Hello,

We supply driving simulators and component test rigs to research institutes, and we want to build our own six-axis motion platform to put under them: a raised deck that moves in all six directions. We expect to make 20 a year.

The deck carries 2,500 kg, with its centre of mass 0.5 m above the deck and up to 3,500 kg m² about each axis. From mid position we need 300 mm of heave each way, 18° of roll and pitch each way, and 20° of yaw each way, one motion at a time. Heave should reach 0.6 m/s and 5 m/s², eight hours a day. Our test units stand on three feet, 120° apart. Each foot takes three M16 screws in a row, 90 mm apart, 1,155 mm from the centre.

If the supply fails, the loaded deck must stay where it is. If the controls fail and a drive runs on at full speed, something mechanical must stop it.

At rest the machine must fit on 3.8 x 3.5 m of floor, and for loading the deck must come down to 1.7 m or lower. It may weigh 3 t in all. Everything comes in through a door 2.5 m wide, on a 1 t hoist. Floors are concrete, with resin-set M20 anchors. The halls are dry and a little dusty, with 380 V three-phase fused at 160 A and shop air at 10 bar. The machine runs inside a guarded area. Wear parts must be changeable with the machine on its anchors.

This is a middle-priced product: we pay for parts that last, but not for specials where a catalogue part will do.

Our shop and its suppliers are the usual ones for machine building: casting, forging, moulding, machining, grinding, plate and sheet work, welding, coating and stock components.

Regards

## Design

## What the deck asks of its supports

The moving mass is about 3,300 kg: the payload, a top frame that I estimate at 560 kg, and the moving ends of the supports. Its weight is 32.4 kN. Three cases size the machine:

- heave at 5 m/s², for hours
- holding the deck with no power
- a drive that runs on at full speed

## Six legs with the motor folded back

| Choice | Alternative, at the brief's limits | Why it loses |
|---|---|---|
| Six ball-screw legs | Six cranks: 346 mm long for ±300 mm at ±60°, 8.1 kN each, so 2.8 kN m | Needs six large low-play reducers; a screw and belt are stock parts |
| Motor beside the barrel, on a belt | Motor in line: about 320 mm longer, so still 1,710 mm at its shortest with only the 542 mm of stroke that the brief needs | On the same joint circles the deck comes down only to 1.82 m |
| Cardan joint at both ends | Ball joints | The rod would turn with the screw, so the barrel would need a key against 105 N m |
| Three air cylinders under the frame | Motors carry the weight | Possible, but with 66% more motor heat (below) |
| Base of three corners and ties | One welded ring | Over 3 m across; the door is 2.5 m |

The cardans have a price. As the deck tilts and yaws, the nut turns up to about 26° on its screw, which is 1.4 mm of leg length at 20 mm a turn. The controller takes it off.

## Where the joints stand

The lower joints lie on a radius of 1,448 mm, in pairs 300 mm apart and 205 mm above the floor. The upper ones lie on 1,143 mm, 266 mm apart and 286 mm under the deck. The top triangle is turned 60° against the base, so each pair of legs spreads to two top corners.

The leg is 1,734 mm long with the deck at 1,850 mm. Neutral is 20 mm higher, and the deck turns about a point 500 mm below its surface. The brief's single motions then take a leg from 250 mm inward to 292 mm outward. I give it 288 and 312 mm. The extra 58 mm serves combined poses.

## Thrust, speed and heat

The motor gives 48 N m rated and 105 N m at peak. Belt and screw are taken at 87%.

- **Thrust:** 2π x 0.87 x 48 / 0.02 = 13.1 kN rated, and 28.7 kN at peak.
- **Speed:** 2,400 rpm x 20 mm = 800 mm/s.
- **Heave at 5 m/s², 300 mm below mid position, no air:** 3,300 x 14.8 / (6 x 0.708) = 11.5 kN, plus 7.3 kN for the rotating parts, which count as about 2,060 kg. That is 18.8 kN of 28.7.
- **Air:** three 125 mm bores at 8 bar push 29.5 kN, 27.2 kN of it upward. Each leg then holds 1.1 kN instead of 6.9.
- **Long duty:** a sine of 5 m/s² asks for 8.3 kN rms a leg with air and 10.7 without.
- **Belt:** 105 N m at a radius of 57.3 mm pulls 1.8 kN, and a crash up to 2.6; the belt is good for 3.8.
- **Ball nut:** 88 kN static against 28.7 from the drive and 67 in a crash.

A back-to-back pair of 7308 B bearings takes the screw's thrust both ways. The screw's tip runs in a guide inside the hollow rod.

## Stopping a leg that runs on

Limit switches cut the torque 2 mm beyond the working range. If the leg still arrives at 800 mm/s, a polyurethane buffer stops it without the brake. I size for 4,000 kg m² and for the two legs of one corner running on together. The deck then counts as about 3,400 kg a leg.

Outward: ½ x (3,410 + 2,060) x 0.8² = 1,750 J. A buffer 82 mm long would take 1,830 J, only 5% more, and polyurethane varies by more than that with batch and warmth; if it bottoms, a leg can tear open and drop the loaded deck. So the buffer is 102 mm long, and the outward range gives up 20 mm for it. Its 373 cm³ take 6.1 J/cm³, so 2,275 J, which leaves 30% in hand. The blow then presses with about 112 kN. The eight M6 screws of class 12.9 in the barrel's end yield at 8 x 20.1 x 1,100 = 177 kN. The inward buffer has 387 cm³, good for 2,360 J against about 2,060.

All this counts on the torque being cut. If the drive still pushes with 28.7 kN, it adds 890 J outward over 31 mm and 1,030 J inward over 36 mm. That is more than is in hand, so the buffers bottom.

With the torque cut, the rod end and both cardans see an estimated 70 kN outward and 75 kN inward. This load, not the drive, sizes the brackets; I take it as 78 kN. The stress in brackets and welds under it has yet to be worked out.

## Pieces and how they are made

At 20 machines a year no piece earns a mould or die. The pieces are cut, bent, turned or milled from plate, tube and bar.

| Pieces | Material | Process and what it asks |
|---|---|---|
| Base and top brackets, outriggers | S355 | Flat plates, cut and welded; seat threads finished after welding |
| Top frame | S355 hollow section 100 x 100 x 6, plate | Sawn mitres, welded |
| Ties | S355 hollow section 120 x 60 x 4 | Sawn, drilled |
| Barrel | S355 honed tube, 125/100 | Sawn, ends ground; plain bore |
| Rod | S355 hollow piston rod, 80/55 | Sawn; running faces as bought |
| Head, cap, piston, collar, bearing housing | C45 | Turned; fits cut in one chucking where they must align |
| Belt case | Aluminium 6061-T6 | Milled; screw and motor seats in one set-up |
| Belt cover | S355 | Plasma-cut, then milled |
| Buffers | TPU, 65 Shore D | Turned from tube |
| Rod bush | Phosphor bronze | Turned |

Bought: motors with brake and encoder, ball screws, belts and pulleys, bearings, cardan joints, pillow blocks, air cylinders, switches and connectors.

## Cables, air and grease

Each motor has one hybrid cable. It passes a clip on the belt case and hangs in a loop to a connector plate on its base corner. The leg's two switches share a lead tied to that cable. The air hose ends in the same plate. The control cabinet and the air receiver stand apart, and plug on there. A wiper keeps dust off the rod. Nipples feed the thrust bearings, rod bush and barrel.

## Putting it up, and changing a belt

1. Build each leg complete on the bench.
2. Lay out the corner plates, bolt on brackets and outriggers, and anchor each corner with six M20 studs. Then bolt the ties between the corners and fit the connector plates.
3. Bolt on the legs and hold each at its lean with a strap, which isn't in the model yet.
4. Set the top frame on stands with the legs wound in 20 mm. Wind out one leg at a time and bolt it.
5. Fit air cylinders, hoses and cables.

Five legs do not hold the deck. For a new belt the payload comes off, the air is let out and a service strut is bolted beside the leg. The leg is then slung, freed from its belt cover and wound in clear of it.

## Check against the brief

| Target | Verdict |
|---|---|
| 2,500 kg, 3,500 kg m² | Level thrust met: 18.8 of 28.7 kN; tilted poses to be tested |
| Heave ±300 mm | Met: legs at -209 and +261 mm, within -288 and +312 |
| Roll, pitch ±18°; yaw ±20° | Stroke met: worst legs at -250 and +292 mm; thrust when tilted to be tested |
| 0.6 m/s | Met: 0.95 m/s at the top of the range, where the legs are steepest |
| 5 m/s² | Met level: 18.8 of 28.7 kN |
| Eight hours a day | 8.3 of 13.1 kN rms in heave; to be tested. Life of ball screws and bearings not worked out yet |
| Hold without supply | Level, 8.0 kN a leg with the deck down at 1.47 m; the 90 N m brake holds 28 kN. Tilted: to be tested |
| Mechanical stop | Missed if the torque stays on: both buffers must grow. With it cut, calculated with 30% in hand outward and 15% inward; to be tested |
| Foot screws | Met: three threaded plates, flush with the deck, each with three M16 90 mm apart, 1,155 mm from the centre |
| 3.8 x 3.5 m | Met: 3.41 x 3.17 m |
| Deck at 1.7 m or lower | Met: 1.47 m |
| 3 t; 1 t hoist | Estimated 2.4 t, heaviest lift 560 kg; to be weighed |
| 2.5 m door | Met: the frame is 2.15 m across its narrow way |
| 160 A | Met at rated current, 6 x 24 = 144 A; short peaks of up to 312 A are to be tested on the fuses |
| Wear parts on site | Missed for the belt and the wear parts inside a leg: they need the payload off and a service strut, which the model doesn't have. The strut's length, its way round the belt cover and the load on its screws are still to be worked out |
| Middle price | Not costed |

Weak spots, of which the last two stay open:

- After an inward crash the collar stops about 6 mm from the head cap.
- The ball nut can be greased at one leg position only, through a breather's hole.
- A crash outward pulls about 20 kN on each floor anchor if a corner's six share it evenly. The true share must be calculated, and the concrete checked once the buyer gives its grade and thickness.
- The brakes hold through the belts. If a belt tears, its leg runs free and the deck can fall; a brake on the screw's side is needed.

design.py (build123d, millimetres) builds the pieces and their assembly, and ends with product, the parts list, where each made piece names the folder of its shop programs. Its other words: bodies: what moves as one, the first standing still; joins: how the copies of a body hold; joints: a tree, each at 0 in the pose drawn; stops: copies that meet at the end of a range; loops: pins that close a linkage; couples: gears, screws, belts and cables; cables: drawn only; order: each copy with the way it comes from, and how far; show: about six seconds of the product at work; stands: false if it is held, hung or bolted down; mounted: what a wall, door or bench holds; carries: the load of its use; yearly: how many are made in a year; spec: the ratings, loads, sizes and flows of such a product; drives: what moves each axis; tools: tool points with their payload. Part 1 of 4:

FILE: design.py
"""Six-axis electric motion platform for 2,500 kg: six ball-screw legs on cardan joints, and three supporting air cylinders."""
import math
from collections import defaultdict, namedtuple

from build123d import *


# ---------------------------------------------------------------- Layout
# A corner's frame has x along the rim, y outward and z up from the floor.
CORNERS = (0, 120, 240)
TOP_TURN = 60  # the top triangle against the base
LOWER_JOINT = Vector(150, 1440, 205)  # centre of the cross, in a base corner's frame
UPPER_JOINT = Vector(133, 1135, 1564)  # centre of the cross, in a top corner's frame
DECK_Z = 1850
LEG_IN, LEG_OUT = 288, 312
SWITCH_AFTER = 2  # the limit switches trip so far beyond each end of the working range, and the buffers begin 10 further in and 16 further out
NEUTRAL_LIFT, TURN_DROP = 20, 500
EDGE = 0.5  # broken edge
LEAD_IN = 1
SEAT_PLAY = 0.06  # comes off a spigot that only centres

# ---------------------------------------------------------------- Base corners
FLOOR_T, SOLE_T, SEAT_T, WALL_T, SLOPE_T = 25, 20, 20, 12, 15
PLATE_R = 10
TONGUE_X, TONGUE_Y = 160, 1075
WING_X, WING_Y0, WING_Y1 = 375, 1160, 1607
HEEL_X, HEEL_Y = 283, 1684
FOOT_X, FOOT_Y0, FOOT_Y1 = 230, 1686, 1840
SOLE_X0, SOLE_Y0, SOLE_X1, SOLE_Y1, SOLE_Y2 = 165, 1295, 278, 1490, 1680
WEDGE_X, WEDGE_NOSE_Y = 221, 1365
WEDGE_BACK = 127  # from the leg's axis to the back face
SLOPE_DROP, SLOPE_TIP_R = 12, 80
SLOPE_ROOM = 3  # on each side of the slope plate, where it stands between the sole's ears
SLOPE_SCREW_PITCH, SLOPE_SCREW_ROWS = 170, (39, 87)
SOLE_SCREWS = [(0, 1324), *[(s * x, y) for s in (1, -1) for x, y in ((149, 1324), (249, 1495), (249, 1645))]]
ANCHORS = [(s * x, y) for s in (1, -1) for x, y in ((308, 1205), (335, 1523))]
FOOT_ANCHORS = [(s * 172, 1782) for s in (1, -1)]
ANCHOR_H = 100
TIE_W, TIE_H, TIE_WALL, TIE_R, TIE_L, TIE_Y, TIE_MITRE = 120, 60, 4, 6, 2210, 980, 45
TIE_BOLT_X, TIE_BOLT_Y = 1078, 30
STRUT_HOLES = [(72, s * 77) for s in (1, -1)]  # M10, for the lock strap and the service strut
# The connector plate stands against the edge of each corner's far wing; places on it are (y, z)
PANEL_T, PANEL_Y, PANEL_Z, PANEL_SCREWS_Y = 5, (1465, 1690), (2, 165), (1490, 1585)
POWER_PORTS, SIGNAL_PORTS, AIR_PORT_AT = [(y, 90) for y in (1580, 1650)], [(y, 145) for y in (1605, 1650, 1560)], (1495, 120)
EARTH_X, EARTH_Y, EARTH_STUD, TERMINAL_T, TERMINAL_L, EARTH_D = 295, 1555, (1615, 35), 1, 22, 7  # masked against paint
POWER_THREAD, SIGNAL_THREAD, BULKHEAD_THREAD, SOCKET_L = 40, 12, 26.4, 14  # M40 x 1.5, M12 x 1 and G3/4
POWER_TAIL, SIGNAL_TAIL, BULKHEAD_DROP, BULKHEAD_TAIL = 70, 40, 24, 55

# ---------------------------------------------------------------- Top frame
TUBE, TUBE_WALL, TUBE_R = 100, 6, 9
END_X, END_Y = 197, 1322
CROSS_TUBE_Y = (1040, 700)
PAD_T, PAD_Y = 25, 1005
DECK_PLATE_T, DECK_HOLE_X, DECK_HOLE_Y = 20, 90, 1155  # payload pads
ARM_T, ARM_Y, ARM_LOW_Y, ARM_H, ARM_LAND = 50, 523, 785, 165, 6
ARM_DECK_HOLE_Y = 640
IMU_Y, IMU_DROP, IMU_SIZE, IMU_SCREW_PITCH = 670, 80, (70, 50, 25), 56
V_PLATE_T, V_PLATE_X, V_PLATE_Y = 20, 225, 1010
V_SEAT_T, V_HALF = 15, 88
V_STRUT_HOLES = [(-58, s * 72) for s in (1, -1)]  # M10, for the service strut
V_RIB_T, V_RIB_X, V_RIB_H, V_RIB_Y = 20, 95, 58, 1312
V_SCREWS = [(0, 1300), *[(s * x, y) for s in (1, -1) for x, y in ((188, 1298), (205, 1165), (188, 1032))]]

# ---------------------------------------------------------------- Cardan joints
Flange = namedtuple("Flange", "d t circle pilot screw")
LOWER_FLANGE = Flange(180, 16, 155.5, 110, 14)  # DIN cardan flange 180
UPPER_FLANGE = Flange(165, 13, 140, 95, 16)  # DIN cardan flange 165
FLANGE_SCREWS, PILOT_H, PILOT_DEPTH, PILOT_WALL = 8, 2.5, 3, 8  # the yoke has the recess, its mate a spigot or a centring ring
YOKE_H, EAR_R, EAR_IN, EAR_OUT = 105, 34, 48, 78
YOKE_NECK_R, YOKE_BELLY_R, YOKE_ROOT_X, YOKE_CROTCH = 55, 84, 48, 26
CUP_D, CROSS_SPAN, TRUNNION_D, CUP_FLOOR, CIRCLIP_T = 52, 147, 34, 5, 2  # cross kit 52 x 147

# ---------------------------------------------------------------- Legs
# A leg's frame starts at the lower cross, with z along the leg and y toward the motor.
COVER_T, CASE_H, CASE_ROOF, CASE_R, CASE_END, CASE_CORNER = 15, 67, 12, 107, 346, 4
CASE_NOSE_ROOM, CASE_WALL, CASE_WIDE_Y, CASE_ROOM_R = 83, 15, 110, 12
COVER_SCREW_R, COVER_SCREW_Y, COVER_SCREW_SEAT, STRAP_HOLE = 97.5, 55, 8.5, (97, 90)  # the screws stand clear of the yoke's flange
CORNER_SCREW = (98, 337)
LID_T, LID_LIP = 2, 4
LID_Y, LID_SCREW_X, LID_SCREWS_Y, WINDOW_W, WINDOW_Y, WINDOW_R = 102, 88, (120, 315), 140, (118, 296), 20
BELT_PITCH, BELT_TEETH, BELT_W, BELT_BACK, BELT_LINE, BELT_LIFT = 8, 100, 36, 2.5, 0.8, 5  # 8MGT-800-36
PULLEY_TEETH, GROOVE_R, GROOVE_DEPTH, GROOVE_TIP_R = 45, 2.7, 3.45, 0.8  # 8MGT
PULLEY_W, PULLEY_RIM_D, PULLEY_RIM_T, BELT_FLOAT = 38, 122, 2, 1
TAPER_D, TAPER_ANGLE, GRUB_D, GRUB_L = 57, 4, 9.5, 16  # taper bush 1615
MOTOR_Y = (BELT_TEETH - PULLEY_TEETH) * BELT_PITCH / 2  # the belt's centre distance
MOTOR_SLIDE = 3  # the belt's tensioning travel each way
MOTOR_W, MOTOR_L, MOTOR_BEVEL, MOTOR_FLUTE_R, MOTOR_FLUTE_AT, MOTOR_LID = 200, 322, 50, 25, 120, 36
MOTOR_LID_SCREW, MOTOR_TIE_AT, MOTOR_TIE_SEAT = (44, 92), 86, 16
MOTOR_FLANGE, MOTOR_FLANGE_T, MOTOR_CIRCLE, MOTOR_PILOT, MOTOR_PILOT_H = 194, 20, 215, 180, 4  # IEC flange FF215
SHAFT_D, MOTOR_SHAFT_L, MOTOR_KEY_L = 38, 80, 70  # IEC 60072 shaft end with an M12 centre; the screw's end has the same diameter
MOTOR_PASS, ROTOR_D, ROTOR_Z, ROTOR_L = 116, 95, 45, 190
MOTOR_EYES = ((-38, 215), (38, 91))
MOTOR_SOCKET_Z, CABLE_Y, CABLE_D, LEAD_D, CABLE_TIE_D = 296, 360, 18, 5, 4
PLUG_D, PLUG_L = 44, 95
TENSION_T, TENSION_X, TENSION_Y, TENSION_SCREW_X = 12, 89, 102, 55
CLIP_Z, CLIP_SCREW_X = 30, 22
CLIP_SPACER = 10  # stands the clip off, so that the flexing cable stays clear of the lid's edge
MOTOR_RATED, MOTOR_PEAK, MOTOR_TOP_RPM, EFFICIENCY = 48, 105, 2400, 0.87  # N m; the efficiency is that of belt and screw
KEY_W, KEY_H, KEY_L, KEY_SINK, KEYWAY_RISE = 10, 8, 32, 5, 3.3  # DIN 6885 A

HOUSING_D, HOUSING_H, HOUSING_NECK_D, HOUSING_BELLY, HOUSING_NECK, HOUSING_BLEND = 170, 121, 142, 72, 104, 35
HOUSING_SPIGOT_D, HOUSING_SPIGOT_H, HOUSING_CIRCLE, HOUSING_SEAT, HOUSING_SCREW_SEAT = 90, 10, 144, 85, 38
THRUST_D, THRUST_OD, THRUST_W, THRUST_Z = 40, 90, 46, 21  # a pair of 7308 B
SEAL_OD, THRUST_THREAD, THRUST_RING_H, THRUST_RING_FLOOR, THRUST_NOSE, GREASE_SLOT_W, DRAIN_Z = 72, 95, 16, 10, 6, 6, 10
SCREW_D, SCREW_LEAD, TIP_Z = 50, 20, 1162
BALL_NUT_D, BALL_NUT_L, NUT_KEYWAY_R, NUT_KEYWAY_L = 80, 90, 35, 25
NUT_PORT, NUT_PORT_ANGLE, NIPPLE_SEAT_D = 10, 135, 12  # its grease port lies so far under its top
TIP_D, TIP_OD, TIP_W, TIP_END, TIP_SHOULDER_D, TIP_SHOULDER_H = 20, 42, 12, 5, 26, 4  # bearing 6004
BORE_CLIP, TIP_WASHER = (44.5, 1.75), (8.4, 24, 2)  # groove and thickness of DIN 472; ISO 7093
TIP_GUIDE_LIP, TIP_GUIDE_FLATS, TIP_GUIDE_PLAY = 3, 51, 0.5
BARREL_D, BARREL_BORE, BARREL_L = 125, 100, 810
BARREL_SEAT_D = 124.5  # both ends are ground to it
TUBE_LEAD, TUBE_LEAD_L = 0.5, 3  # ground lead-in on barrel and rod
BARREL_CIRCLE, TUBE_SCREWS = 112.5, 8
BARREL_PORT = 14  # grease nipple and breathers, below the barrel's top
ROD_D, ROD_BORE, ROD_L, ROD_CIRCLE = 80, 55, 795, 67.5  # bore, length and screws
ROD_VENT_D, ROD_VENT_Z = 8, 22
PISTON_D, PISTON_H, PISTON_THREAD, PISTON_SOCKET, NUT_Z, NUT_RING_H, SCREW_SEAT = 99, 120, 85, 4, 10, 11, 6.5
PISTON_SHOULDER, PISTON_NECK_D, AIR_GROOVE_W, AIR_GROOVE_R, DOWEL_D, DOWEL_L = 54, 86, 16, 44.5, 8, 12
BAND_W, BAND_T, BAND_PLAY, BANDS_Z = 9.7, 2.5, 0.25, (3, 22)  # ISO 10766
# End stops. The drives' safety function sees that each leg slows to 200 mm/s over the last 60 mm of its range, or else cuts the torque and brakes.
# If that fails, a limit switch cuts the torque within 10 ms: at 800 mm/s that is 8 of the 10 or 16 mm that are left to the buffer.
# The buffers stop a leg from that speed without its brake. Rotor, pulleys and screw (0.021 kg m2) count as 2,060 kg at the rod.
# The deck with 2,500 kg of 4,000 kg m2, centred 0.5 m above it, counts as 680 to 1,140 kg a leg when all six run on, and as 2,290 kg when one does.
# The worst case is the two legs of one corner: 3,410 kg each at the outer end, and 3,290 kg at the inner.
# Cast polyurethane of 65 Shore D takes 6.1 J/cm3 at a crush of 35%, and then presses with 35 MPa.
# Inward, 1,710 J and 350 J of weight go into 387 cm3 (good for 2,360 J): 36 mm of crush, 115 kN. The collar is then 6 mm off the head cap.
# Outward, 1,750 J go into 373 cm3 (good for 2,275 J): 31 mm of crush, 112 kN. The eight screws at each end of the barrel yield at 177 kN.
# The ball nut passes only the rotating parts' share of the blow, most with an empty deck: 67 kN, of the 88 that it bears.
LOWER_BUFFER_BORE, LOWER_BUFFER_D, LOWER_BUFFER_H = 54, 86, 110
UPPER_BUFFER_BORE, UPPER_BUFFER_D, UPPER_BUFFER_H = 95, 117, 102
STRIKE_T, STRIKE_SLEEVE, STRIKE_WAIST_D = 6, 33, 97
HEAD_D, HEAD_CAP_H, SPANNER_HOLE_D, SPANNER_HOLE_Z = 150, 11, 5, 47
HEAD_SOCKET, HEAD_FLOOR, HEAD_BORE, HEAD_THREAD, HEAD_PILOT, HEAD_PILOT_H, HEAD_CAP_SPIGOT = 5, 10, 130, 138, 140, 3, 13
CAP_POCKET_D, CAP_POCKET_Z, BOSS_D, BOSS_H, BUSH_OD, BUSH_H, WIPER_OD, WIPER_H = 126, -3, 93, 13, 86, 28, 88, 7
CAP_NIPPLE_Z, CAP_NIPPLE_TILT, GREASE_WAY_D = 5.5, 10, 3  # the way's tilt and bore
BUSH_FEED, BUSH_FEED_DEPTH, BUSH_GROOVE, BUSH_GROOVE_DEPTH = (14, 26.5), 0.7, (14, 18), 1  # grooves outside and inside the rod's bush
SENSOR_SHEET, SENSOR_BEND_R, SENSOR_W, SENSOR_JOG, SENSOR_SCREWS_Z, SENSOR_JOG_Z, SENSOR_SLIDE = 2, 2, 26, 20, (87, 105), 125, 4
SENSOR_NOSE = 12.5  # it passes the collar at 2 mm, and stands as high as its trip point needs
SWITCH_GAP, SWITCH_THREAD_L, SWITCH_HEAD_D, SWITCH_HEAD_H, SWITCH_WINDOW_D, SWITCH_FLAT_R = 0.8, 28, 15, 12, 20, 60.5
SWITCH_PLATE, SWITCH_PLATE_T, SWITCH_SCREW_PITCH, SWITCH_SLIDE = (58, 30), 5, 40, 3
COLLAR_D, COLLAR_H, COLLAR_PORT_Z = 165, 73, 57
COLLAR_SOCKET, COLLAR_FLOOR, COLLAR_BORE = 30, 12, 83

# ---------------------------------------------------------------- Air cylinders
PILLOW_X, PILLOW_H, PILLOW_L, PILLOW_W, PILLOW_FOOT, PILLOW_PITCH, PILLOW_BORE, PILLOW_INSERT_W = 135, 42.9, 165, 48, 17, 121, 30, 38  # UCP206
PILLOW_SLOT, PILLOW_WASHER = (21, 17), 2.5
PACKER_L, PACKER_W, PACKER_H, AIR_FOOT_Y, AIR_TOP_Z = 185, 50, 30, 1168, 1767
SHAFT_BODY_D, SHAFT_BOSS_D, SHAFT_BOSS_L, SHAFT_FLATS, JOURNAL_D = 35, 52, 56, 36, PILLOW_BORE - 0.02
PIN_D, PIN_HEAD_D, PIN_HEAD_H, PIN_FLATS, PIN_THREAD, PIN_THREAD_L, PIN_FLOAT, PIVOT_BUSH_OD = 20, 30, 6, 24, 12, 16, 1, 24
JAW_GAP, JAW_W, JAW_CROTCH, JAW_ROOT_R = 37, 61, 50, 9.5
CLEVIS_Z, CLEVIS_T, CLEVIS_R, LUG_W, LUG_NOSE, LUG_R = 56, 15, 12, 78, 28, 14
FORK_D, FORK_SHANK_D, FORK_L, FORK_NOSE, FORK_SHANK_L = 68, 50, 110, 26, 38
AIR_BORE, AIR_STROKE, AIR_W, AIR_CAP, AIR_L, AIR_HOLES, AIR_ROD_D = 125, 900, 140, 48, 1060, 110, 32  # ISO 15552
AIR_BOSS_D, AIR_BOSS_H, AIR_THREAD, AIR_THREAD_L, AIR_THREAD_IN, AIR_NUT_H, AIR_PORT = 60, 62, 27, 54, 36, 13.5, 21  # M27 x 2, G1/2
AIR_ROD_FLATS, AIR_ROD_FLATS_L = 27, 13  # for a spanner
AIR_ROD_EXTENSION = 20  # as ordered: the piston stays off both caps even with the legs' buffers crushed
AIR_REAR_BOSS_H = 6  # ISO 15552: it centres the clevis plate in a recess of 60 H11
AIR_WAIST_W, AIR_WAIST, AIR_RIB_T, AIR_POST_H = 76, 4, 10, 16
GLAND_H, GLAND_SPIGOT_D, GLAND_SPIGOT_H = 12, 45, 10
HOSE_D, HOSE_BORE, ELBOW_BORE, ELBOW_Z, ELBOW_TAIL = 27, 19, 15, 24, 55

# ---------------------------------------------------------------- Sizes that follow from the above
X, Y, Z = Vector(1, 0, 0), Vector(0, 1, 0), Vector(0, 0, 1)
UP = (Align.CENTER, Align.CENTER, Align.MIN)
DOWN = (Align.CENTER, Align.CENTER, Align.MAX)
TAN30, COS30 = math.tan(math.radians(30)), math.cos(math.radians(30))


def handed(v, hand):
    return Vector(hand * v.X, v.Y, v.Z)


def joint_plane(centre, along, hand):
    """At a cross: z runs into the leg, y outward along the ridge of the bracket."""
    z = handed(along, hand)
    y = z.cross(X).normalized() * math.copysign(1, z.Z)
    return Plane(handed(centre, hand), x_dir=y.cross(z), z_dir=z)


LEG_SPAN = handed(UPPER_JOINT, -1).rotate(Axis.Z, -TOP_TURN) - LOWER_JOINT
LEG_L = LEG_SPAN.length
LOWER = {hand: joint_plane(LOWER_JOINT, LEG_SPAN.normalized(), hand) for hand in (1, -1)}
UPPER = {hand: joint_plane(UPPER_JOINT, handed(-LEG_SPAN.normalized().rotate(Axis.Z, TOP_TURN), -1), hand) for hand in (1, -1)}
LOWER_SEAT = {hand: plane.offset(-YOKE_H) for hand, plane in LOWER.items()}
UPPER_SEAT = {hand: plane.offset(-YOKE_H) for hand, plane in UPPER.items()}
SOLE_TOP = FLOOR_T + SOLE_T
BACK_WAY = LOWER[1].y_dir
BACK = Plane((0, (LOWER_JOINT.dot(BACK_WAY) + WEDGE_BACK - FLOOR_T * BACK_WAY.Z) / BACK_WAY.Y, FLOOR_T), x_dir=-X, z_dir=BACK_WAY)
TUBE_Z = DECK_Z - TUBE
V_TOP = TUBE_Z - PAD_T - V_PLATE_T
RIDGE_WAY = UPPER[1].y_dir
GABLES = [Plane(handed(UPPER_JOINT, 0) + RIDGE_WAY * u, x_dir=-X, z_dir=RIDGE_WAY) for u in (V_HALF, -V_HALF - WALL_T)]
SIDE_Y = END_X * COS30 + END_Y / 2
SIDE_X = END_Y * COS30 - END_X / 2

CASE_Z = YOKE_H + COVER_T
HOUSING_Z = CASE_Z + CASE_H
BELT_Z = CASE_Z + BELT_LIFT
SHAFT_END_Z = BELT_Z - BELT_FLOAT
THRUST_TOP = THRUST_Z + THRUST_W
SCREW_TOP = TIP_Z + TIP_W - EDGE
BARREL_Z = HOUSING_Z + HOUSING_SEAT
HEAD_Z = BARREL_Z + BARREL_L - HEAD_SOCKET
STRIKE_Z = HEAD_SOCKET + HEAD_FLOOR
HEAD_H = STRIKE_Z + STRIKE_T + UPPER_BUFFER_H - CAP_POCKET_Z
COLLAR_Z = LEG_L - YOKE_H - COLLAR_H
ROD_Z = COLLAR_Z + COLLAR_SOCKET - ROD_L
PISTON_Z = ROD_Z + PISTON_SOCKET - PISTON_H
PISTON_FLOOR = NUT_Z + BALL_NUT_L
SENSOR_Z = round(COLLAR_Z - LEG_IN - SWITCH_AFTER - HEAD_Z)
END_SWITCH_Z = round(PISTON_Z + PISTON_SHOULDER + LEG_OUT + SWITCH_AFTER - BARREL_Z)
# The leg's travel from buffer to buffer. The controller works between -LEG_IN and LEG_OUT, inside the limit switches.
TRAVEL_IN = math.floor(10 * (PISTON_Z + NUT_Z - NUT_RING_H - HOUSING_Z - THRUST_TOP - THRUST_RING_FLOOR - LOWER_BUFFER_H)) / 10
TRAVEL_OUT = math.floor(10 * (HEAD_Z + STRIKE_Z - STRIKE_SLEEVE - PISTON_Z - PISTON_SHOULDER)) / 10
MOTOR_HOLE = MOTOR_CIRCLE / 2 / math.sqrt(2)
MOTOR_HOLES = [(i * MOTOR_HOLE, j * MOTOR_HOLE) for i in (1, -1) for j in (1, -1)]

AIR_FOOT = Vector(0, AIR_FOOT_Y, FLOOR_T + PACKER_H + PILLOW_H)
AIR_SPAN = Vector(0, ARM_Y - PILLOW_H, AIR_TOP_Z) - AIR_FOOT
AIR = Plane(AIR_FOOT, x_dir=X, z_dir=AIR_SPAN)
AIR_Z = CLEVIS_Z + CLEVIS_T
AIR_ROD_END = AIR_SPAN.length - FORK_L + AIR_THREAD_IN
AIR_PISTON_H = AIR_L - 2 * AIR_CAP - AIR_STROKE
AIR_ROD_L = AIR_L - AIR_CAP + AIR_BOSS_H + 3 + AIR_ROD_EXTENSION + AIR_THREAD_L
AIR_OUT = AIR_ROD_END - AIR_ROD_L - AIR_Z - AIR_CAP
GLAND_Z = AIR_L + AIR_BOSS_H - GLAND_H
AIR_SCREWS = [(i * AIR_HOLES / 2, j * AIR_HOLES / 2) for i in (1, -1) for j in (1, -1)]

# ---------------------------------------------------------------- Holes and turned sections
PITCH = {5: 0.8, 6: 1, 8: 1.25, 10: 1.5, 12: 1.75, 14: 2, 16: 2, 20: 2.5}
CLEARANCE = {5: 5.5, 6: 6.6, 8: 9, 10: 11, 12: 13.5, 14: 15.5, 16: 17.5, 20: 22}
COUNTERBORE = {6: 10.5, 8: 14}
DRILL_POINT = 0.3  # length of a drill's point, in diameters
Drilled = namedtuple("Drilled", "at along d depth blind tap pitch tap_depth seat seat_d ream", defaults=(False, 0, 0, 0, 0, 0, False))


def clear(points, along, size, depth, seat=0):
    """Clearance holes for screws; seat is the depth of a counterbore."""
    return [Drilled(Vector(p), along, CLEARANCE[size], depth, seat=seat, seat_d=COUNTERBORE[size] if seat else 0) for p in points]


def tapped(points, along, size, depth, through=False, pitch=None, drilled=None):
    """Tapped holes; a blind one is drilled three pitches deeper than its thread."""
    pitch = pitch or PITCH[size]
    core = round(size - pitch, 1) if size < 12 else size - pitch
    return [Drilled(Vector(p), along, core, drilled or depth + 3 * pitch * (not through), not through, size, pitch, depth) for p in points]


def at_z(points, z):
    return [Vector(x, y, z) for x, y in points]


def on_circle(d, count, z=0, start=0):
    return [Vector(d / 2, 0, z).rotate(Axis.Z, start + 360 * k / count) for k in range(count)]


def flange_circle(flange, z=0):
    return on_circle(flange.circle, FLANGE_SCREWS, z, 180 / FLANGE_SCREWS)


def tube_circle(d, z=0):
    """The screws in a tube's end; they stand clear of the grease ways."""
    return on_circle(d, TUBE_SCREWS, z, 180 / TUBE_SCREWS)


def hole_shape(hole):
    r = hole.d / 2
    side = [(r, 0)]
    if hole.tap:
        side = [(hole.tap / 2, 0), (hole.tap / 2, hole.tap_depth), (r, hole.tap_depth)]
    elif hole.seat:
        side = [(hole.seat_d / 2, 0), (hole.seat_d / 2, hole.seat), (r, hole.seat)]
    end = side[:-1] if hole.tap_depth == hole.depth else [*side, (r, hole.depth)]
    with BuildPart() as tool:
        with BuildSketch(Plane.XZ):
            Polygon((0, 0), *end, (0, hole.depth + DRILL_POINT * hole.d * hole.blind), align=None)
        revolve(axis=Axis.Z)
    return Plane(hole.at, z_dir=hole.along).location * tool.part.solid()


def drill(holes):
    add([hole_shape(hole) for hole in holes], mode=Mode.SUBTRACT)


def section(profile):
    """Half the section of a turned piece. Each corner is (diameter, z); a third number chamfers it, or rounds it if negative."""
    with BuildSketch() as half:
        Polygon(*[(corner[0] / 2, corner[1]) for corner in profile], align=None)
        for d, z, size in (corner for corner in profile if len(corner) > 2):
            vertex = half.vertices().sort_by_distance((d / 2, z, 0))[0]
            chamfer(vertex, size) if size > 0 else fillet(vertex, -size)
    return half.sketch


def turned(profile):
    revolve((Plane.XZ * section(profile)).faces(), Axis.Z)


def ring(bore, d, height, edge=EDGE):
    return [(bore, 0, edge), (d, 0, edge), (d, height, edge), (bore, height, edge)]


def turned_piece(profile, holes=()):
    with BuildPart() as piece:
        turned(profile)
        if holes:
            drill(holes)
    return piece.part


def plate(outline, thickness, holes=()):
    with BuildPart() as piece:
        extrude(outline, amount=thickness, dir=Z)
        if holes:
            drill(holes)
    return piece.part


def symmetric(half, radius=0):
    """An outline from the corners of its right half."""
    with BuildSketch() as outline:
        Polygon(*half, *[(-x, y) for x, y in reversed(half) if x], align=None)
        if radius:
            fillet(outline.vertices(), radius)
    return outline.sketch


def bevel(own, point, outward):
    """Cuts off what lies beyond a plane of the corner's frame; own is the piece's frame."""
    origin = own.to_local_coords(Vector(point))
    split(bisect_by=Plane(origin, z_dir=own.to_local_coords(Vector(point) + outward) - origin), keep=Keep.BOTTOM)


def meet(*planes):
    """The point in which three planes meet, each given by a point and its normal."""
    (p, a), (q, b), (r, c) = planes
    return (b.cross(c) * a.dot(p) + c.cross(a) * b.dot(q) + a.cross(b) * c.dot(r)) / a.dot(b.cross(c))


def face_of(plane, shift=0):
    return plane.origin + plane.z_dir * shift, plane.z_dir


def level(way, value):
    return way * value, way


def flat(own, point):
    local = own.to_local_coords(point)
    return round(local.X, 6), local.Y


# ---------------------------------------------------------------- Base pieces
def tie_place():
    return Rot(0, 0, -TOP_TURN) * Pos(0, TIE_Y, FLOOR_T + TIE_H / 2)


TIE_BOLTS = [(s * TIE_BOLT_X, t * TIE_BOLT_Y) for s in (1, -1) for t in (1, -1)]
TIE_FEET = [handed((tie_place() * Pos(x, y, -TIE_H / 2)).position, hand) for x, y in TIE_BOLTS if x < 0 for hand in (1, -1)]
PILLOW_SCREWS = [(s * PILLOW_X, AIR_FOOT_Y + t * PILLOW_PITCH / 2) for s in (1, -1) for t in (1, -1)]
CORNER_PLATE_HOLES = [
    *clear(at_z(ANCHORS, FLOOR_T), -Z, 20, FLOOR_T),
    *tapped(at_z(SOLE_SCREWS, FLOOR_T), -Z, 16, FLOOR_T, through=True),
    *tapped(at_z(PILLOW_SCREWS, FLOOR_T), -Z, 14, FLOOR_T, through=True),
    *tapped(TIE_FEET, -Z, 12, FLOOR_T, through=True),
    *[hole for s in (1, -1) for hole in tapped([(s * WING_X, y, FLOOR_T / 2) for y in PANEL_SCREWS_Y], X * -s, 8, 22)],
    *tapped([(s * EARTH_X, EARTH_Y, FLOOR_T) for s in (1, -1)], -Z, 6, 12),
]


def corner_plate_outline():
    return symmetric([(TONGUE_X + 1, TONGUE_Y), (TONGUE_X + 1, WING_Y0), (WING_X, WING_Y0), (WING_X, WING_Y1), (HEEL_X, WING_Y1), (HEEL_X, HEEL_Y)], PLATE_R)


def make_corner_plate():
    return plate(corner_plate_outline(), FLOOR_T, CORNER_PLATE_HOLES)


PANEL_SCREWS = [(y, FLOOR_T / 2) for y in PANEL_SCREWS_Y]
PANEL_HOLES = tapped(at_z([EARTH_STUD], PANEL_T), -Z, 6, PANEL_T, through=True)


def connector_plate_outline():
    with BuildSketch() as outline:
        with Locations((sum(PANEL_Y) / 2, sum(PANEL_Z) / 2)):
            RectangleRounded(PANEL_Y[1] - PANEL_Y[0], PANEL_Z[1] - PANEL_Z[0], PLATE_R)
        for points, d in ((POWER_PORTS, POWER_THREAD), (SIGNAL_PORTS, SIGNAL_THREAD), ([AIR_PORT_AT], BULKHEAD_THREAD), (PANEL_SCREWS, 8.5)):
            with Locations(*points):
                Circle(d / 2 + 0.25, mode=Mode.SUBTRACT)
    return outline.sketch


def make_connector_plate():
    """The machine's cables and hose end in it, and those from the cabinet and the air receiver are plugged on outside"""
    return plate(connector_plate_outline(), PANEL_T, PANEL_HOLES)


SOLE_HOLES = clear(at_z(SOLE_SCREWS, SOLE_T), -Z, 16, SOLE_T)


def sole_outline():
    notch = meet(face_of(BACK, -SEAT_T), level(Z, SOLE_TOP), level(X, 0)).Y
    with BuildSketch() as outline:
        add(symmetric([(SOLE_X0, SOLE_Y0), (SOLE_X1, SOLE_Y1), (SOLE_X1, SOLE_Y2)], PLATE_R))
        with Locations((0, notch)):
            Rectangle(2 * WEDGE_X, SOLE_Y2 - notch, align=(Align.CENTER, Align.MIN), mode=Mode.SUBTRACT)
    return outline.sketch


def make_sole():
    return plate(sole_outline(), SOLE_T, SOLE_HOLES)


def seat_blank(flange, thickness, y0, y1):
    """A plate under z = 0 with the recess for a yoke's centring ring."""
    with BuildPart() as blank:
        with BuildSketch():
            with Locations((0, y0)):
                Rectangle(3 * flange.d, y1 - y0, align=(Align.CENTER, Align.MIN))
        extrude(amount=-thickness)
        Hole(flange.pilot / 2, PILOT_DEPTH)
    return blank.part


def centring_ring(flange):
    return ring(flange.pilot - 2 * PILOT_WALL, flange.pilot - SEAT_PLAY, PILOT_DEPTH + PILOT_H)


def make_lower_centring_ring():
    return turned_piece(centring_ring(LOWER_FLANGE))


def make_upper_centring_ring():
    return turned_piece(centring_ring(UPPER_FLANGE))


LOWER_SEAT_HOLES = tapped(flange_circle(LOWER_FLANGE), -Z, LOWER_FLANGE.screw, SEAT_T, through=True)
SEAT_STRUT_HOLES = tapped(at_z(STRUT_HOLES, 0), -Z, 10, SEAT_T, through=True)


def make_lower_seat_right():
    own = LOWER_SEAT[1]
    with BuildPart() as seat:
        add(seat_blank(LOWER_FLANGE, SEAT_T, -LOWER_FLANGE.d, WEDGE_BACK - SEAT_T))
        bevel(own, (0, 0, 0), -X)
        bevel(own, (WEDGE_X, 0, 0), X)
        bevel(own, (0, WEDGE_NOSE_Y, 0), -Y)
        bevel(own, (0, 0, SOLE_TOP), -Z)
        drill([*LOWER_SEAT_HOLES, *SEAT_STRUT_HOLES])
    return seat.part


def make_lower_seat_left():
    return mirror(make_lower_seat_right(), Plane.YZ)


def roof(drop=0, side=WEDGE_X):
    """Shoulder and apex of the wedge, seen on its back face."""
    shoulder, apex = (flat(BACK, meet(face_of(BACK), face_of(LOWER_SEAT[1]), level(X, x)))[1] for x in (side, 0))
    return [(side, -SEAT_T), (side, shoulder - drop), (0, apex - drop)]


SLOPE_SCREWS = [(k * SLOPE_SCREW_PITCH, y) for y in SLOPE_SCREW_ROWS for k in (-1, 0, 1)]
BACK_PLATE_HOLES = tapped(at_z(SLOPE_SCREWS, 0), -Z, 16, SEAT_T, through=True)


def make_back_plate():
    with BuildPart() as back:
        extrude(symmetric(roof()), amount=SEAT_T, dir=-Z)
        bevel(BACK, (0, 0, FLOOR_T), -Z)
        drill(BACK_PLATE_HOLES)
    return back.part


CHEEK = Plane((0, 0, SOLE_TOP), x_dir=Y, z_dir=X)
NOSE = Plane((0, WEDGE_NOSE_Y + WALL_T, SOLE_TOP), x_dir=X, z_dir=-Y)


def cheek_outline():
    side, sole, seat, back = level(X, WEDGE_X), level(Z, SOLE_TOP), face_of(LOWER_SEAT[1], -SEAT_T), face_of(BACK, -SEAT_T)
    with BuildSketch() as outline:
        Polygon(*[flat(CHEEK, meet(side, a, b)) for a, b in ((sole, seat), (sole, back), (seat, back))], align=None)
    return outline.sketch


def make_cheek():
    return plate(cheek_outline(), WALL_T)


def nose_outline():
    front, seat = level(Y, WEDGE_NOSE_Y), face_of(LOWER_SEAT[1], -SEAT_T)
    return symmetric([flat(NOSE, meet(front, seat, edge)) for edge in (level(Z, SOLE_TOP), level(X, 0))])


def make_nose():
    return plate(nose_outline(), WALL_T)


SLOPE_PLATE_HOLES = clear(at_z(SLOPE_SCREWS, SLOPE_T), -Z, 16, SLOPE_T)


def slope_plate_outline():
    side = WEDGE_X - SLOPE_ROOM
    with BuildSketch() as outline:
        add(symmetric([(side, -SLOPE_T * BACK_WAY.Z / BACK_WAY.Y - 2), *roof(SLOPE_DROP, side)[1:]]))
        fillet(outline.vertices().sort_by(Axis.Y)[-1], SLOPE_TIP_R)
    return outline.sketch


def make_slope_plate():
    with BuildPart() as slope:
        extrude(slope_plate_outline(), amount=SLOPE_T, dir=Z)
        bevel(BACK, (0, 0, FLOOR_T), -Z)
        drill(SLOPE_PLATE_HOLES)
    return slope.part


FOOT_HOLES = clear(at_z(FOOT_ANCHORS, FLOOR_T), -Z, 20, FLOOR_T)


def foot_outline():
    with BuildSketch() as outline:
        add(symmetric([(FOOT_X, FOOT_Y0), (FOOT_X, FOOT_Y1)]))
        fillet(outline.vertices().group_by(Axis.Y)[-1], PLATE_R)
    return outline.sketch


def make_outrigger_foot():
    return plate(foot_outline(), FLOOR_T, FOOT_HOLES)


def box_tube(w, h, wall, r, length):
    """A hollow section along x, about the origin."""
    with BuildPart() as tube:
        with BuildSketch(Plane.YZ):
            RectangleRounded(w, h, r)
            RectangleRounded(w - 2 * wall, h - 2 * wall, r - wall, mode=Mode.SUBTRACT)
        extrude(amount=length / 2, both=True)
    return tube.part


TIE_HOLES = clear(at_z(TIE_BOLTS, -TIE_H / 2), Z, 12, TIE_WALL)


def make_tie():
    with BuildPart() as tie:
        add(box_tube(TIE_W, TIE_H, TIE_WALL, TIE_R, TIE_L + TIE_H))
        for s in (1, -1):
            bevel(Plane.XY, (s * TIE_L / 2, 0, -TIE_H / 2), Vector(s, 0, math.tan(math.radians(TIE_MITRE))))
        drill(TIE_HOLES)
    return tie.part


PACKER_HOLES = clear([(0, s * PILLOW_PITCH / 2, PACKER_H) for s in (1, -1)], -Z, 14, PACKER_H)


def make_packer():
    with BuildPart() as packer:
        Box(PACKER_W, PACKER_L, PACKER_H, align=UP)
        drill(PACKER_HOLES)
    return packer.part


# ---------------------------------------------------------------- Top frame pieces
def inner_x(y):
    """Half the clear width between the side tubes, in a top corner's frame."""
    return (SIDE_Y - TUBE - y / 2) / COS30


SIDE_TUBE_L, END_TUBE_L = (2 * x - TUBE * TAN30 for x in (SIDE_X, END_X))
CROSS_TUBE_L, LONG_CROSS_TUBE_L = (2 * inner_x(y) for y in CROSS_TUBE_Y)


def mitred_tube(length):
    """Length is measured on the centre line; the side toward +y is the longer one."""
    with BuildPart() as tube:
        add(box_tube(TUBE, TUBE, TUBE_WALL, TUBE_R, length + TUBE))
        for s in (1, -1):
            bevel(Plane.XY, (s * length / 2, 0, 0), Vector(s, -TAN30, 0))
    return tube.part


def make_side_tube():
    return mitred_tube(SIDE_TUBE_L)


def make_end_tube():
    return mitred_tube(END_TUBE_L)


def make_cross_tube():
    return mitred_tube(CROSS_TUBE_L)


def make_long_cross_tube():
    return mitred_tube(LONG_CROSS_TUBE_L)


PAD_HOLES = tapped(at_z(V_SCREWS, 0), Z, 16, PAD_T, through=True)


def pad_outline():
    return symmetric([(END_X + (END_Y - PAD_Y) * TAN30, PAD_Y), (END_X, END_Y)])


def make_corner_pad():
    return plate(pad_outline(), PAD_T, PAD_HOLES)


DECK_PLATE_HOLES = tapped([(k * DECK_HOLE_X, DECK_HOLE_Y, DECK_PLATE_T) for k in (-1, 0, 1)], -Z, 16, DECK_PLATE_T, through=True)


def deck_plate_outline():
    return symmetric([(inner_x(y), y) for y in (CROSS_TUBE_Y[0] + TUBE / 2, END_Y - TUBE)])


def make_deck_plate():
    return plate(deck_plate_outline(), DECK_PLATE_T, DECK_PLATE_HOLES)


# The hanger arm lies flat, with x outward from its seat and y up from the deck.
IMU_SCREWS = [(IMU_Y - ARM_Y + s * IMU_SCREW_PITCH / 2, -IMU_DROP) for s in (1, -1)]
ARM_HOLES = [
    *tapped([(0, AIR_TOP_Z - DECK_Z + s * PILLOW_PITCH / 2, ARM_T / 2) for s in (1, -1)], X, 14, 28),
    *tapped([(ARM_DECK_HOLE_Y - ARM_Y, 0, ARM_T / 2)], -Y, 16, 30),
    *tapped(at_z(IMU_SCREWS, ARM_T), -Z, 5, 13),
]


def arm_outline(stock=0):
    """Stock is left on the pillow block's seat for milling."""
    inside, outside = SIDE_Y - TUBE - ARM_Y, SIDE_Y - ARM_Y
    with BuildSketch() as outline:
        Polygon((-stock, 0), (-stock, -ARM_H), (ARM_LOW_Y - ARM_Y, -ARM_H), (outside, -TUBE - ARM_LAND), (outside, -TUBE), (inside, -TUBE), (inside, 0),
                align=None)
    return outline.sketch


def make_hanger_arm():
    return plate(arm_outline(), ARM_T, ARM_HOLES)


# One more hole over each seat's highest screw clears its tip, and vents the bracket while it is welded
V_VENT = max((UPPER_SEAT[1].from_local_coords(p) for p in flange_circle(UPPER_FLANGE, -V_SEAT_T)), key=lambda p: p.Z)
V_PLATE_HOLES = clear(at_z([*V_SCREWS, *[(s * V_VENT.X, V_VENT.Y) for s in (1, -1)]], 0), Z, 16, V_PLATE_T)


def v_plate_outline():
    return symmetric([(V_PLATE_X, V_PLATE_Y), (V_PLATE_X, END_Y - (V_PLATE_X - END_X) / TAN30), (END_X, END_Y)], PLATE_R)


def make_v_plate():
    return plate(v_plate_outline(), V_PLATE_T, V_PLATE_HOLES)


def upper_seat_holes(hand):
    return [*tapped(flange_circle(UPPER_FLANGE), -Z, UPPER_FLANGE.screw, V_SEAT_T, through=True),
            *tapped([(hand * x, y, 0) for x, y in V_STRUT_HOLES], -Z, 10, V_SEAT_T, through=True)]


def make_upper_seat_right():
    own = UPPER_SEAT[1]
    with BuildPart() as seat:
        add(seat_blank(UPPER_FLANGE, V_SEAT_T, -V_HALF, V_HALF))
        bevel(own, (0, 0, 0), -X)
        bevel(own, (0, 0, V_TOP), Z)
        drill(upper_seat_holes(1))
    return seat.part


def make_upper_seat_left():
    return mirror(make_upper_seat_right(), Plane.YZ)


def gable(own):
    tip, corner = (meet(face_of(own), face_of(UPPER_SEAT[1]), edge) for edge in (level(X, 0), level(Z, V_TOP + WALL_T)))
    with BuildPart() as wall:
        extrude(symmetric([flat(own, tip), flat(own, handed(corner, -1))]), amount=WALL_T, dir=Z)
        bevel(own, (0, 0, V_TOP), Z)
    return wall.part


def make_outer_gable():
    return gable(GABLES[0])


def make_inner_gable():
    return gable(GABLES[1])


V_RIB = Plane((0, 0, V_TOP), x_dir=Y, z_dir=X)


def v_rib_outline():
    top, toe = (flat(V_RIB, meet(face_of(GABLES[0], WALL_T), level(X, 0), level(Z, z))) for z in (V_TOP, V_TOP - V_RIB_H))
    with BuildSketch() as outline:
        Polygon(top, toe, (toe[0] + ARM_LAND, toe[1]), (V_RIB_Y, -ARM_LAND), (V_RIB_Y, 0), align=None)
    return outline.sketch


def make_v_rib():
    return plate(v_rib_outline(), V_RIB_T)


# ---------------------------------------------------------------- Belt drive pieces
COVER_SCREWS = [*[(p.X, p.Y) for p in on_circle(2 * COVER_SCREW_R, 8, start=180)[:5]], *[(s * COVER_SCREW_R, COVER_SCREW_Y) for s in (1, -1)]]
CORNER_SCREWS = [(s * CORNER_SCREW[0], CORNER_SCREW[1]) for s in (1, -1)]
HOUSING_SCREWS = [(p.X, p.Y) for p in tube_circle(HOUSING_CIRCLE)]
TENSION_Z = CASE_H - CASE_ROOF - TENSION_T / 2
CASE_HOLES_TOP = [*clear(at_z(HOUSING_SCREWS, CASE_H), -Z, 8, CASE_ROOF), *clear(at_z(CORNER_SCREWS, CASE_H), -Z, 6, CASE_H)]
CASE_HOLES_BOTTOM = tapped(at_z(COVER_SCREWS, 0), Z, 8, 21)
CASE_HOLES_END = [
    *clear([(s * TENSION_SCREW_X, CASE_END, TENSION_Z) for s in (1, -1)], -Y, 6, CASE_WALL),
    *tapped([(CLIP_SCREW_X, CASE_END, CLIP_Z)], -Y, 6, CASE_WALL, through=True),
]


def case_outline():
    with BuildSketch() as outline:
        Rectangle(2 * CASE_R, CASE_END, align=(Align.CENTER, Align.MIN))
        fillet(outline.vertices().group_by(Axis.Y)[-1], CASE_CORNER)
        Circle(CASE_R)
    return outline.sketch


def case_room():
    wide, end = CASE_R - CASE_WALL, CASE_END - CASE_WALL
    with BuildSketch() as room:
        add(symmetric([(CASE_NOSE_ROOM, 0), (CASE_NOSE_ROOM, CASE_WIDE_Y - 30), (wide, CASE_WIDE_Y), (wide, end)]))
        fillet(room.vertices().group_by(Axis.Y)[-1], CASE_ROOM_R)
        Circle(CASE_NOSE_ROOM)
    return room.sketch


def motor_slot(d, x=0, y=0):
    with BuildSketch() as slot:
        with Locations((x, MOTOR_Y + y)):
            SlotCenterToCenter(2 * MOTOR_SLIDE, d, rotation=90)
    return slot.sketch


def make_belt_case():
    with BuildPart() as case:
        extrude(case_outline(), amount=CASE_H, dir=Z)
        extrude(case_room(), amount=CASE_H - CASE_ROOF, dir=Z, mode=Mode.SUBTRACT)
        Cylinder(HOUSING_SPIGOT_D / 2, CASE_H, align=UP, mode=Mode.SUBTRACT)
        extrude(Pos(0, 0, CASE_H) * motor_slot(MOTOR_PILOT + 0.2), amount=MOTOR_PILOT_H + EDGE, dir=-Z, mode=Mode.SUBTRACT)
        for slot in (motor_slot(MOTOR_PASS), *[motor_slot(CLEARANCE[12], x, y) for x, y in MOTOR_HOLES]):
            extrude(slot, amount=CASE_H, dir=Z, mode=Mode.SUBTRACT)
        drill([*CASE_HOLES_TOP, *CASE_HOLES_BOTTOM, *CASE_HOLES_END])
    return case.part


LID_SCREWS = [(s * LID_SCREW_X, y) for s in (1, -1) for y in LID_SCREWS_Y]
COVER_HOLES = [
    *tapped(flange_circle(LOWER_FLANGE), Z, LOWER_FLANGE.screw, COVER_T, through=True),
    *clear(at_z(COVER_SCREWS, 0), Z, 8, COVER_T, seat=COVER_SCREW_SEAT),
    *tapped(at_z([*CORNER_SCREWS, *LID_SCREWS], 0), Z, 6, COVER_T, through=True),
    *tapped([(s * STRAP_HOLE[0], STRAP_HOLE[1], 0) for s in (1, -1)], Z, 10, COVER_T, through=True),
]


def cover_outline():
    """Through the window both runs of the belt are seen and gauged with the leg in place."""
    with BuildSketch() as outline:
        add(case_outline())
        with Locations((0, sum(WINDOW_Y) / 2)):
            RectangleRounded(WINDOW_W, WINDOW_Y[1] - WINDOW_Y[0], WINDOW_R, mode=Mode.SUBTRACT)
    return outline.sketch


def make_belt_cover():
    with BuildPart() as cover:
        extrude(cover_outline(), amount=COVER_T, dir=Z)
        Cylinder(LOWER_FLANGE.pilot / 2, PILOT_DEPTH, align=UP, mode=Mode.SUBTRACT)
        drill(COVER_HOLES)
    return cover.part


def lid_outline():
    with BuildSketch() as outline:
        add(symmetric([(CASE_R, LID_Y), (CASE_R, CASE_END + LID_LIP)], CASE_CORNER))
        with Locations(*LID_SCREWS):
            Circle(CLEARANCE[6] / 2, mode=Mode.SUBTRACT)
    return outline.sketch


def make_belt_lid():
    return plate(lid_outline(), LID_T)


TENSION_HOLES = [
    *tapped(at_z(MOTOR_HOLES, TENSION_T), -Z, 12, TENSION_T, through=True),
    *tapped([(s * TENSION_SCREW_X, TENSION_Y, TENSION_T / 2) for s in (1, -1)], -Y, 6, 18),
]


def tension_outline():
    """A horseshoe that takes the motor's screws, and that two screws pull against the belt."""
    with BuildSketch() as outline:
        add(symmetric([(TENSION_X, -TENSION_X), (TENSION_X, TENSION_Y)], CASE_ROOM_R))
        Circle(MOTOR_PASS / 2, mode=Mode.SUBTRACT)
        Rectangle(MOTOR_PASS, TENSION_Y, align=(Align.CENTER, Align.MAX), mode=Mode.SUBTRACT)
    return outline.sketch


def make_tension_plate():
    return plate(tension_outline(), TENSION_T, TENSION_HOLES)

# ---------------------------------------------------------------- Cylinder pieces
# Grease goes from the nipples into the groove above the thrust pair, through the thrust ring's slots and both bearings, and out at the drain.
THRUST_GROOVE_TOP = THRUST_TOP + THRUST_NOSE
HOUSING = [
    (SEAL_OD, -HOUSING_SPIGOT_H, LEAD_IN), (HOUSING_SPIGOT_D - SEAT_PLAY, -HOUSING_SPIGOT_H, LEAD_IN), (HOUSING_SPIGOT_D - SEAT_PLAY, 0),
    (HOUSING_D, 0, LEAD_IN),
    (HOUSING_D, HOUSING_BELLY, -HOUSING_BLEND), (HOUSING_NECK_D, HOUSING_NECK, -HOUSING_BLEND), (HOUSING_NECK_D, HOUSING_H, 2),
    (BARREL_SEAT_D, HOUSING_H, LEAD_IN), (BARREL_SEAT_D, HOUSING_SEAT), (THRUST_THREAD, HOUSING_SEAT), (THRUST_THREAD, THRUST_GROOVE_TOP),
    (THRUST_THREAD + 1, THRUST_GROOVE_TOP), (THRUST_THREAD + 1, THRUST_TOP - 1), (THRUST_OD, THRUST_TOP - 1), (THRUST_OD, THRUST_Z),
    (SEAL_OD - 2, THRUST_Z), (SEAL_OD - 2, 0), (SEAL_OD, 0),
]
HOUSING_NIPPLES = on_circle(HOUSING_D, 4, THRUST_TOP + THRUST_NOSE / 2, 45)
HOUSING_DRAIN = Vector(0, HOUSING_D / 2, DRAIN_Z)


def inward(p):
    return Vector(-p.X, -p.Y, 0).normalized()


def grease_ways(points, wall):
    return [tapped([p], inward(p), 6, min(wall, 9), through=True, drilled=wall)[0] for p in points]


def breather_holes(points, wall):
    return [tapped([p], inward(p), 10, min(wall, 14), through=True, pitch=1, drilled=wall)[0] for p in points]


def spanner_holes(d, z, start):
    """Two blind holes in a rim, for a hook spanner."""
    return [Drilled(p, inward(p), SPANNER_HOLE_D, 4, blind=True) for p in on_circle(d, 2, z, start)]


HOUSING_HOLES = [*clear(tube_circle(BARREL_CIRCLE), Z, 6, HOUSING_SEAT, seat=HOUSING_SCREW_SEAT), *tapped(at_z(HOUSING_SCREWS, 0), Z, 8, 17)]
HOUSING_GREASE = [*grease_ways(HOUSING_NIPPLES, (HOUSING_D - THRUST_THREAD) / 2), *grease_ways([HOUSING_DRAIN], (HOUSING_D - SEAL_OD) / 2 + 2)]


def make_bearing_housing():
    return turned_piece(HOUSING, [*HOUSING_HOLES, *HOUSING_GREASE])


THRUST_RING = [(78, 0, EDGE), (THRUST_OD - 1, 0, EDGE), (THRUST_OD - 1, THRUST_NOSE), (THRUST_THREAD, THRUST_NOSE, 1.5), (THRUST_THREAD, THRUST_RING_H, LEAD_IN),
               (LOWER_BUFFER_D + EDGE, THRUST_RING_H, EDGE), (LOWER_BUFFER_D + EDGE, THRUST_RING_FLOOR),
               (LOWER_BUFFER_BORE, THRUST_RING_FLOOR, EDGE), (LOWER_BUFFER_BORE, THRUST_NOSE / 2), (78, THRUST_NOSE / 2)]
THRUST_RING_HOLES = [Drilled(p, -Z, 6, 4, blind=True) for p in on_circle(70, 2, THRUST_RING_FLOOR, 45)]  # for a pin spanner


def make_thrust_ring():
    """It clamps the thrust pair, and seats the lower buffer in its recess."""
    with BuildPart() as clamp:
        turned(THRUST_RING)
        with PolarLocations(0, 2, angular_range=180):
            Box(THRUST_THREAD, GREASE_SLOT_W, THRUST_NOSE / 2, align=UP, mode=Mode.SUBTRACT)
        drill(THRUST_RING_HOLES)
    return clamp.part


def end_holes(circle, length):
    return [*tapped(tube_circle(circle), Z, 6, 16), *tapped(tube_circle(circle, length), -Z, 6, 16)]


# The nipple greases the bore for the guide bands. With the leg at +278 the ball nut's nipple stands under the third, lower breather,
# which is unscrewed to grease it
BARREL_PORT_Z, BARREL_WALL = BARREL_L - BARREL_PORT, (BARREL_D - BARREL_BORE) / 2
BARREL_NIPPLE = Vector(BARREL_D / 2, 0, BARREL_PORT_Z)
BREATHERS = [*on_circle(BARREL_D, 2, BARREL_PORT_Z, 90), *on_circle(BARREL_D, 1, END_SWITCH_Z, NUT_PORT_ANGLE)]
# The end switch's seat is a flat with a window: x runs up the leg, and z away from the barrel.
SWITCH_SEAT = Plane((-SWITCH_FLAT_R, 0, END_SWITCH_Z), x_dir=Z, z_dir=-X)
SWITCH_FLAT_L = SWITCH_PLATE[0] + 2 * SWITCH_SLIDE + 1
SWITCH_SCREWS = [(s * SWITCH_SCREW_PITCH / 2, 0) for s in (1, -1)]
SWITCH_WALL, SWITCH_FACE = SWITCH_FLAT_R - BARREL_BORE / 2, PISTON_D / 2 + SWITCH_GAP - SWITCH_FLAT_R
SWITCH_SEAT_HOLES = [Drilled(SWITCH_SEAT.origin, X, SWITCH_WINDOW_D, SWITCH_WALL + 1.5),
                     *tapped([SWITCH_SEAT.from_local_coords(p) for p in SWITCH_SCREWS], X, 5, SWITCH_WALL + EDGE, through=True)]
BARREL_HOLES = [*end_holes(BARREL_CIRCLE, BARREL_L), *grease_ways([BARREL_NIPPLE], BARREL_WALL + 1), *breather_holes(BREATHERS, BARREL_WALL + 1)]
BARREL_SPIGOTS = ((0, HOUSING_H - HOUSING_SEAT + 1), (BARREL_L - HEAD_SOCKET - 1, BARREL_L))
BARREL_MOUTHS = ([(BARREL_BORE + 2 * TUBE_LEAD, 0), (BARREL_BORE, TUBE_LEAD_L)], [(BARREL_BORE, BARREL_L - TUBE_LEAD_L), (BARREL_BORE + 2 * TUBE_LEAD, BARREL_L)])


def make_barrel():
    """Honed tube with a plain bore, in which the piston both slides and turns."""
    seat, (_, low), (high, _) = BARREL_SEAT_D - SEAT_PLAY, *BARREL_SPIGOTS
    with BuildPart() as barrel:
        turned([*reversed(BARREL_MOUTHS[0]), (seat, 0), (seat, low), (BARREL_D, low), (BARREL_D, high), (seat, high), (seat, BARREL_L),
                *reversed(BARREL_MOUTHS[1])])
        with Locations(SWITCH_SEAT):
            Box(SWITCH_FLAT_L, BARREL_D, BARREL_WALL, align=UP, mode=Mode.SUBTRACT)
        drill([*BARREL_HOLES, *SWITCH_SEAT_HOLES])
    return barrel.part


SWITCH_PLATE_HOLES = tapped([Z * SWITCH_PLATE_T], -Z, 12, SWITCH_PLATE_T, through=True, pitch=1)


def switch_plate_outline():
    with BuildSketch() as outline:
        RectangleRounded(*SWITCH_PLATE, SWITCH_SLIDE)
        with Locations(*SWITCH_SCREWS):
            SlotCenterToCenter(2 * SWITCH_SLIDE, CLEARANCE[5], mode=Mode.SUBTRACT)
    return outline.sketch


def make_switch_plate():
    """It covers the barrel's window. Its slots set the end switch's trip point, and its thread and a lock nut set the gap"""
    return plate(switch_plate_outline(), SWITCH_PLATE_T, SWITCH_PLATE_HOLES)


# The vents let the rod's bore breathe into the barrel, and take a hook spanner.
ROD_HOLES = [*end_holes(ROD_CIRCLE, ROD_L), *[Drilled(p, inward(p), ROD_VENT_D, (ROD_D - ROD_BORE) / 2 + 2) for p in on_circle(ROD_D, 2, ROD_VENT_Z)]]
ROD_SOCKET_D = ROD_D + 0.04  # the rod is stock of 80 f7, drawn at its nominal size
ROD_LEAD = [(ROD_D, ROD_L - TUBE_LEAD_L), (ROD_D - 2 * TUBE_LEAD, ROD_L)]
ROD_MOUTH = [(ROD_BORE + 2 * TUBE_LEAD, 0), (ROD_BORE, TUBE_LEAD_L)]


def make_rod():
    """Cut from hollow piston rod that is sold ground, hard chromed and polished, with a honed bore in which the tip guide slides."""
    return turned_piece([*reversed(ROD_MOUTH), (ROD_D, 0), *ROD_LEAD, (ROD_BORE, ROD_L)], ROD_HOLES)


def groove(d, rise, low, high):
    """The corners of a groove in a turned face; its root lies so much further from the axis."""
    return [(d, low), (d + 2 * rise, low), (d + 2 * rise, high), (d, high)]


def band_groove(z):
    return groove(PISTON_D, (BARREL_BORE - BAND_PLAY - PISTON_D) / 2 - BAND_T, z, z + BAND_W)


PISTON_THREAD_L = NUT_Z - 3
PISTON = [
    (PISTON_THREAD, 0), (PISTON_D, 0, LEAD_IN), *[corner for z in BANDS_Z for corner in band_groove(z)], (PISTON_D, PISTON_SHOULDER, EDGE),
    (PISTON_NECK_D, PISTON_SHOULDER), (PISTON_NECK_D, PISTON_H, LEAD_IN),
    (ROD_SOCKET_D, PISTON_H, EDGE), (ROD_SOCKET_D, PISTON_H - PISTON_SOCKET), (ROD_BORE + 1, PISTON_H - PISTON_SOCKET), (ROD_BORE + 1, PISTON_FLOOR),
    (BALL_NUT_D, PISTON_FLOOR), (BALL_NUT_D, NUT_Z + 1, LEAD_IN), (PISTON_THREAD + 0.5, NUT_Z + 1), (PISTON_THREAD + 0.5, PISTON_THREAD_L),
    (PISTON_THREAD, PISTON_THREAD_L),
]
PISTON_HOLES = clear(tube_circle(ROD_CIRCLE, PISTON_FLOOR), Z, 6, PISTON_H - PISTON_SOCKET - PISTON_FLOOR, seat=SCREW_SEAT)
DOWEL_Z = BANDS_Z[1] + BAND_W / 2  # the upper band covers the dowels
DOWEL_HOLES = [Drilled(p, inward(p), DOWEL_D, (PISTON_D - BALL_NUT_D) / 2 + EDGE, ream=True) for p in on_circle(PISTON_D, 2, DOWEL_Z)]
NIPPLE_WINDOW = [Drilled(p, inward(p), NIPPLE_SEAT_D, (PISTON_NECK_D - BALL_NUT_D) / 2 + 1)
                 for p in on_circle(PISTON_NECK_D, 1, PISTON_FLOOR - NUT_PORT, NUT_PORT_ANGLE)]


def make_piston():
    """A cup for the ball nut, which two dowels key to it. Its shoulder trips the end switch and then meets the strike ring.
    Two grooves lead the air under the guide bands."""
    with BuildPart() as piston:
        turned(PISTON)
        with Locations(*[(0, s * PISTON_D / 2) for s in (1, -1)]):
            Box(AIR_GROOVE_W, PISTON_D - 2 * AIR_GROOVE_R, PISTON_H, align=UP, mode=Mode.SUBTRACT)
        drill([*PISTON_HOLES, *DOWEL_HOLES, *NIPPLE_WINDOW])
    return piston.part


NUT_RING = [(LOWER_BUFFER_BORE, 0, EDGE), (PISTON_THREAD, 0, LEAD_IN), (PISTON_THREAD, NUT_RING_H - 2, LEAD_IN), (BALL_NUT_D - 1, NUT_RING_H - 2),
            (BALL_NUT_D - 1, NUT_RING_H, EDGE), (LOWER_BUFFER_BORE, NUT_RING_H, EDGE)]
NUT_RING_HOLES = [Drilled(p, Z, 6, 6, blind=True) for p in on_circle(70, 2)]  # for a pin spanner
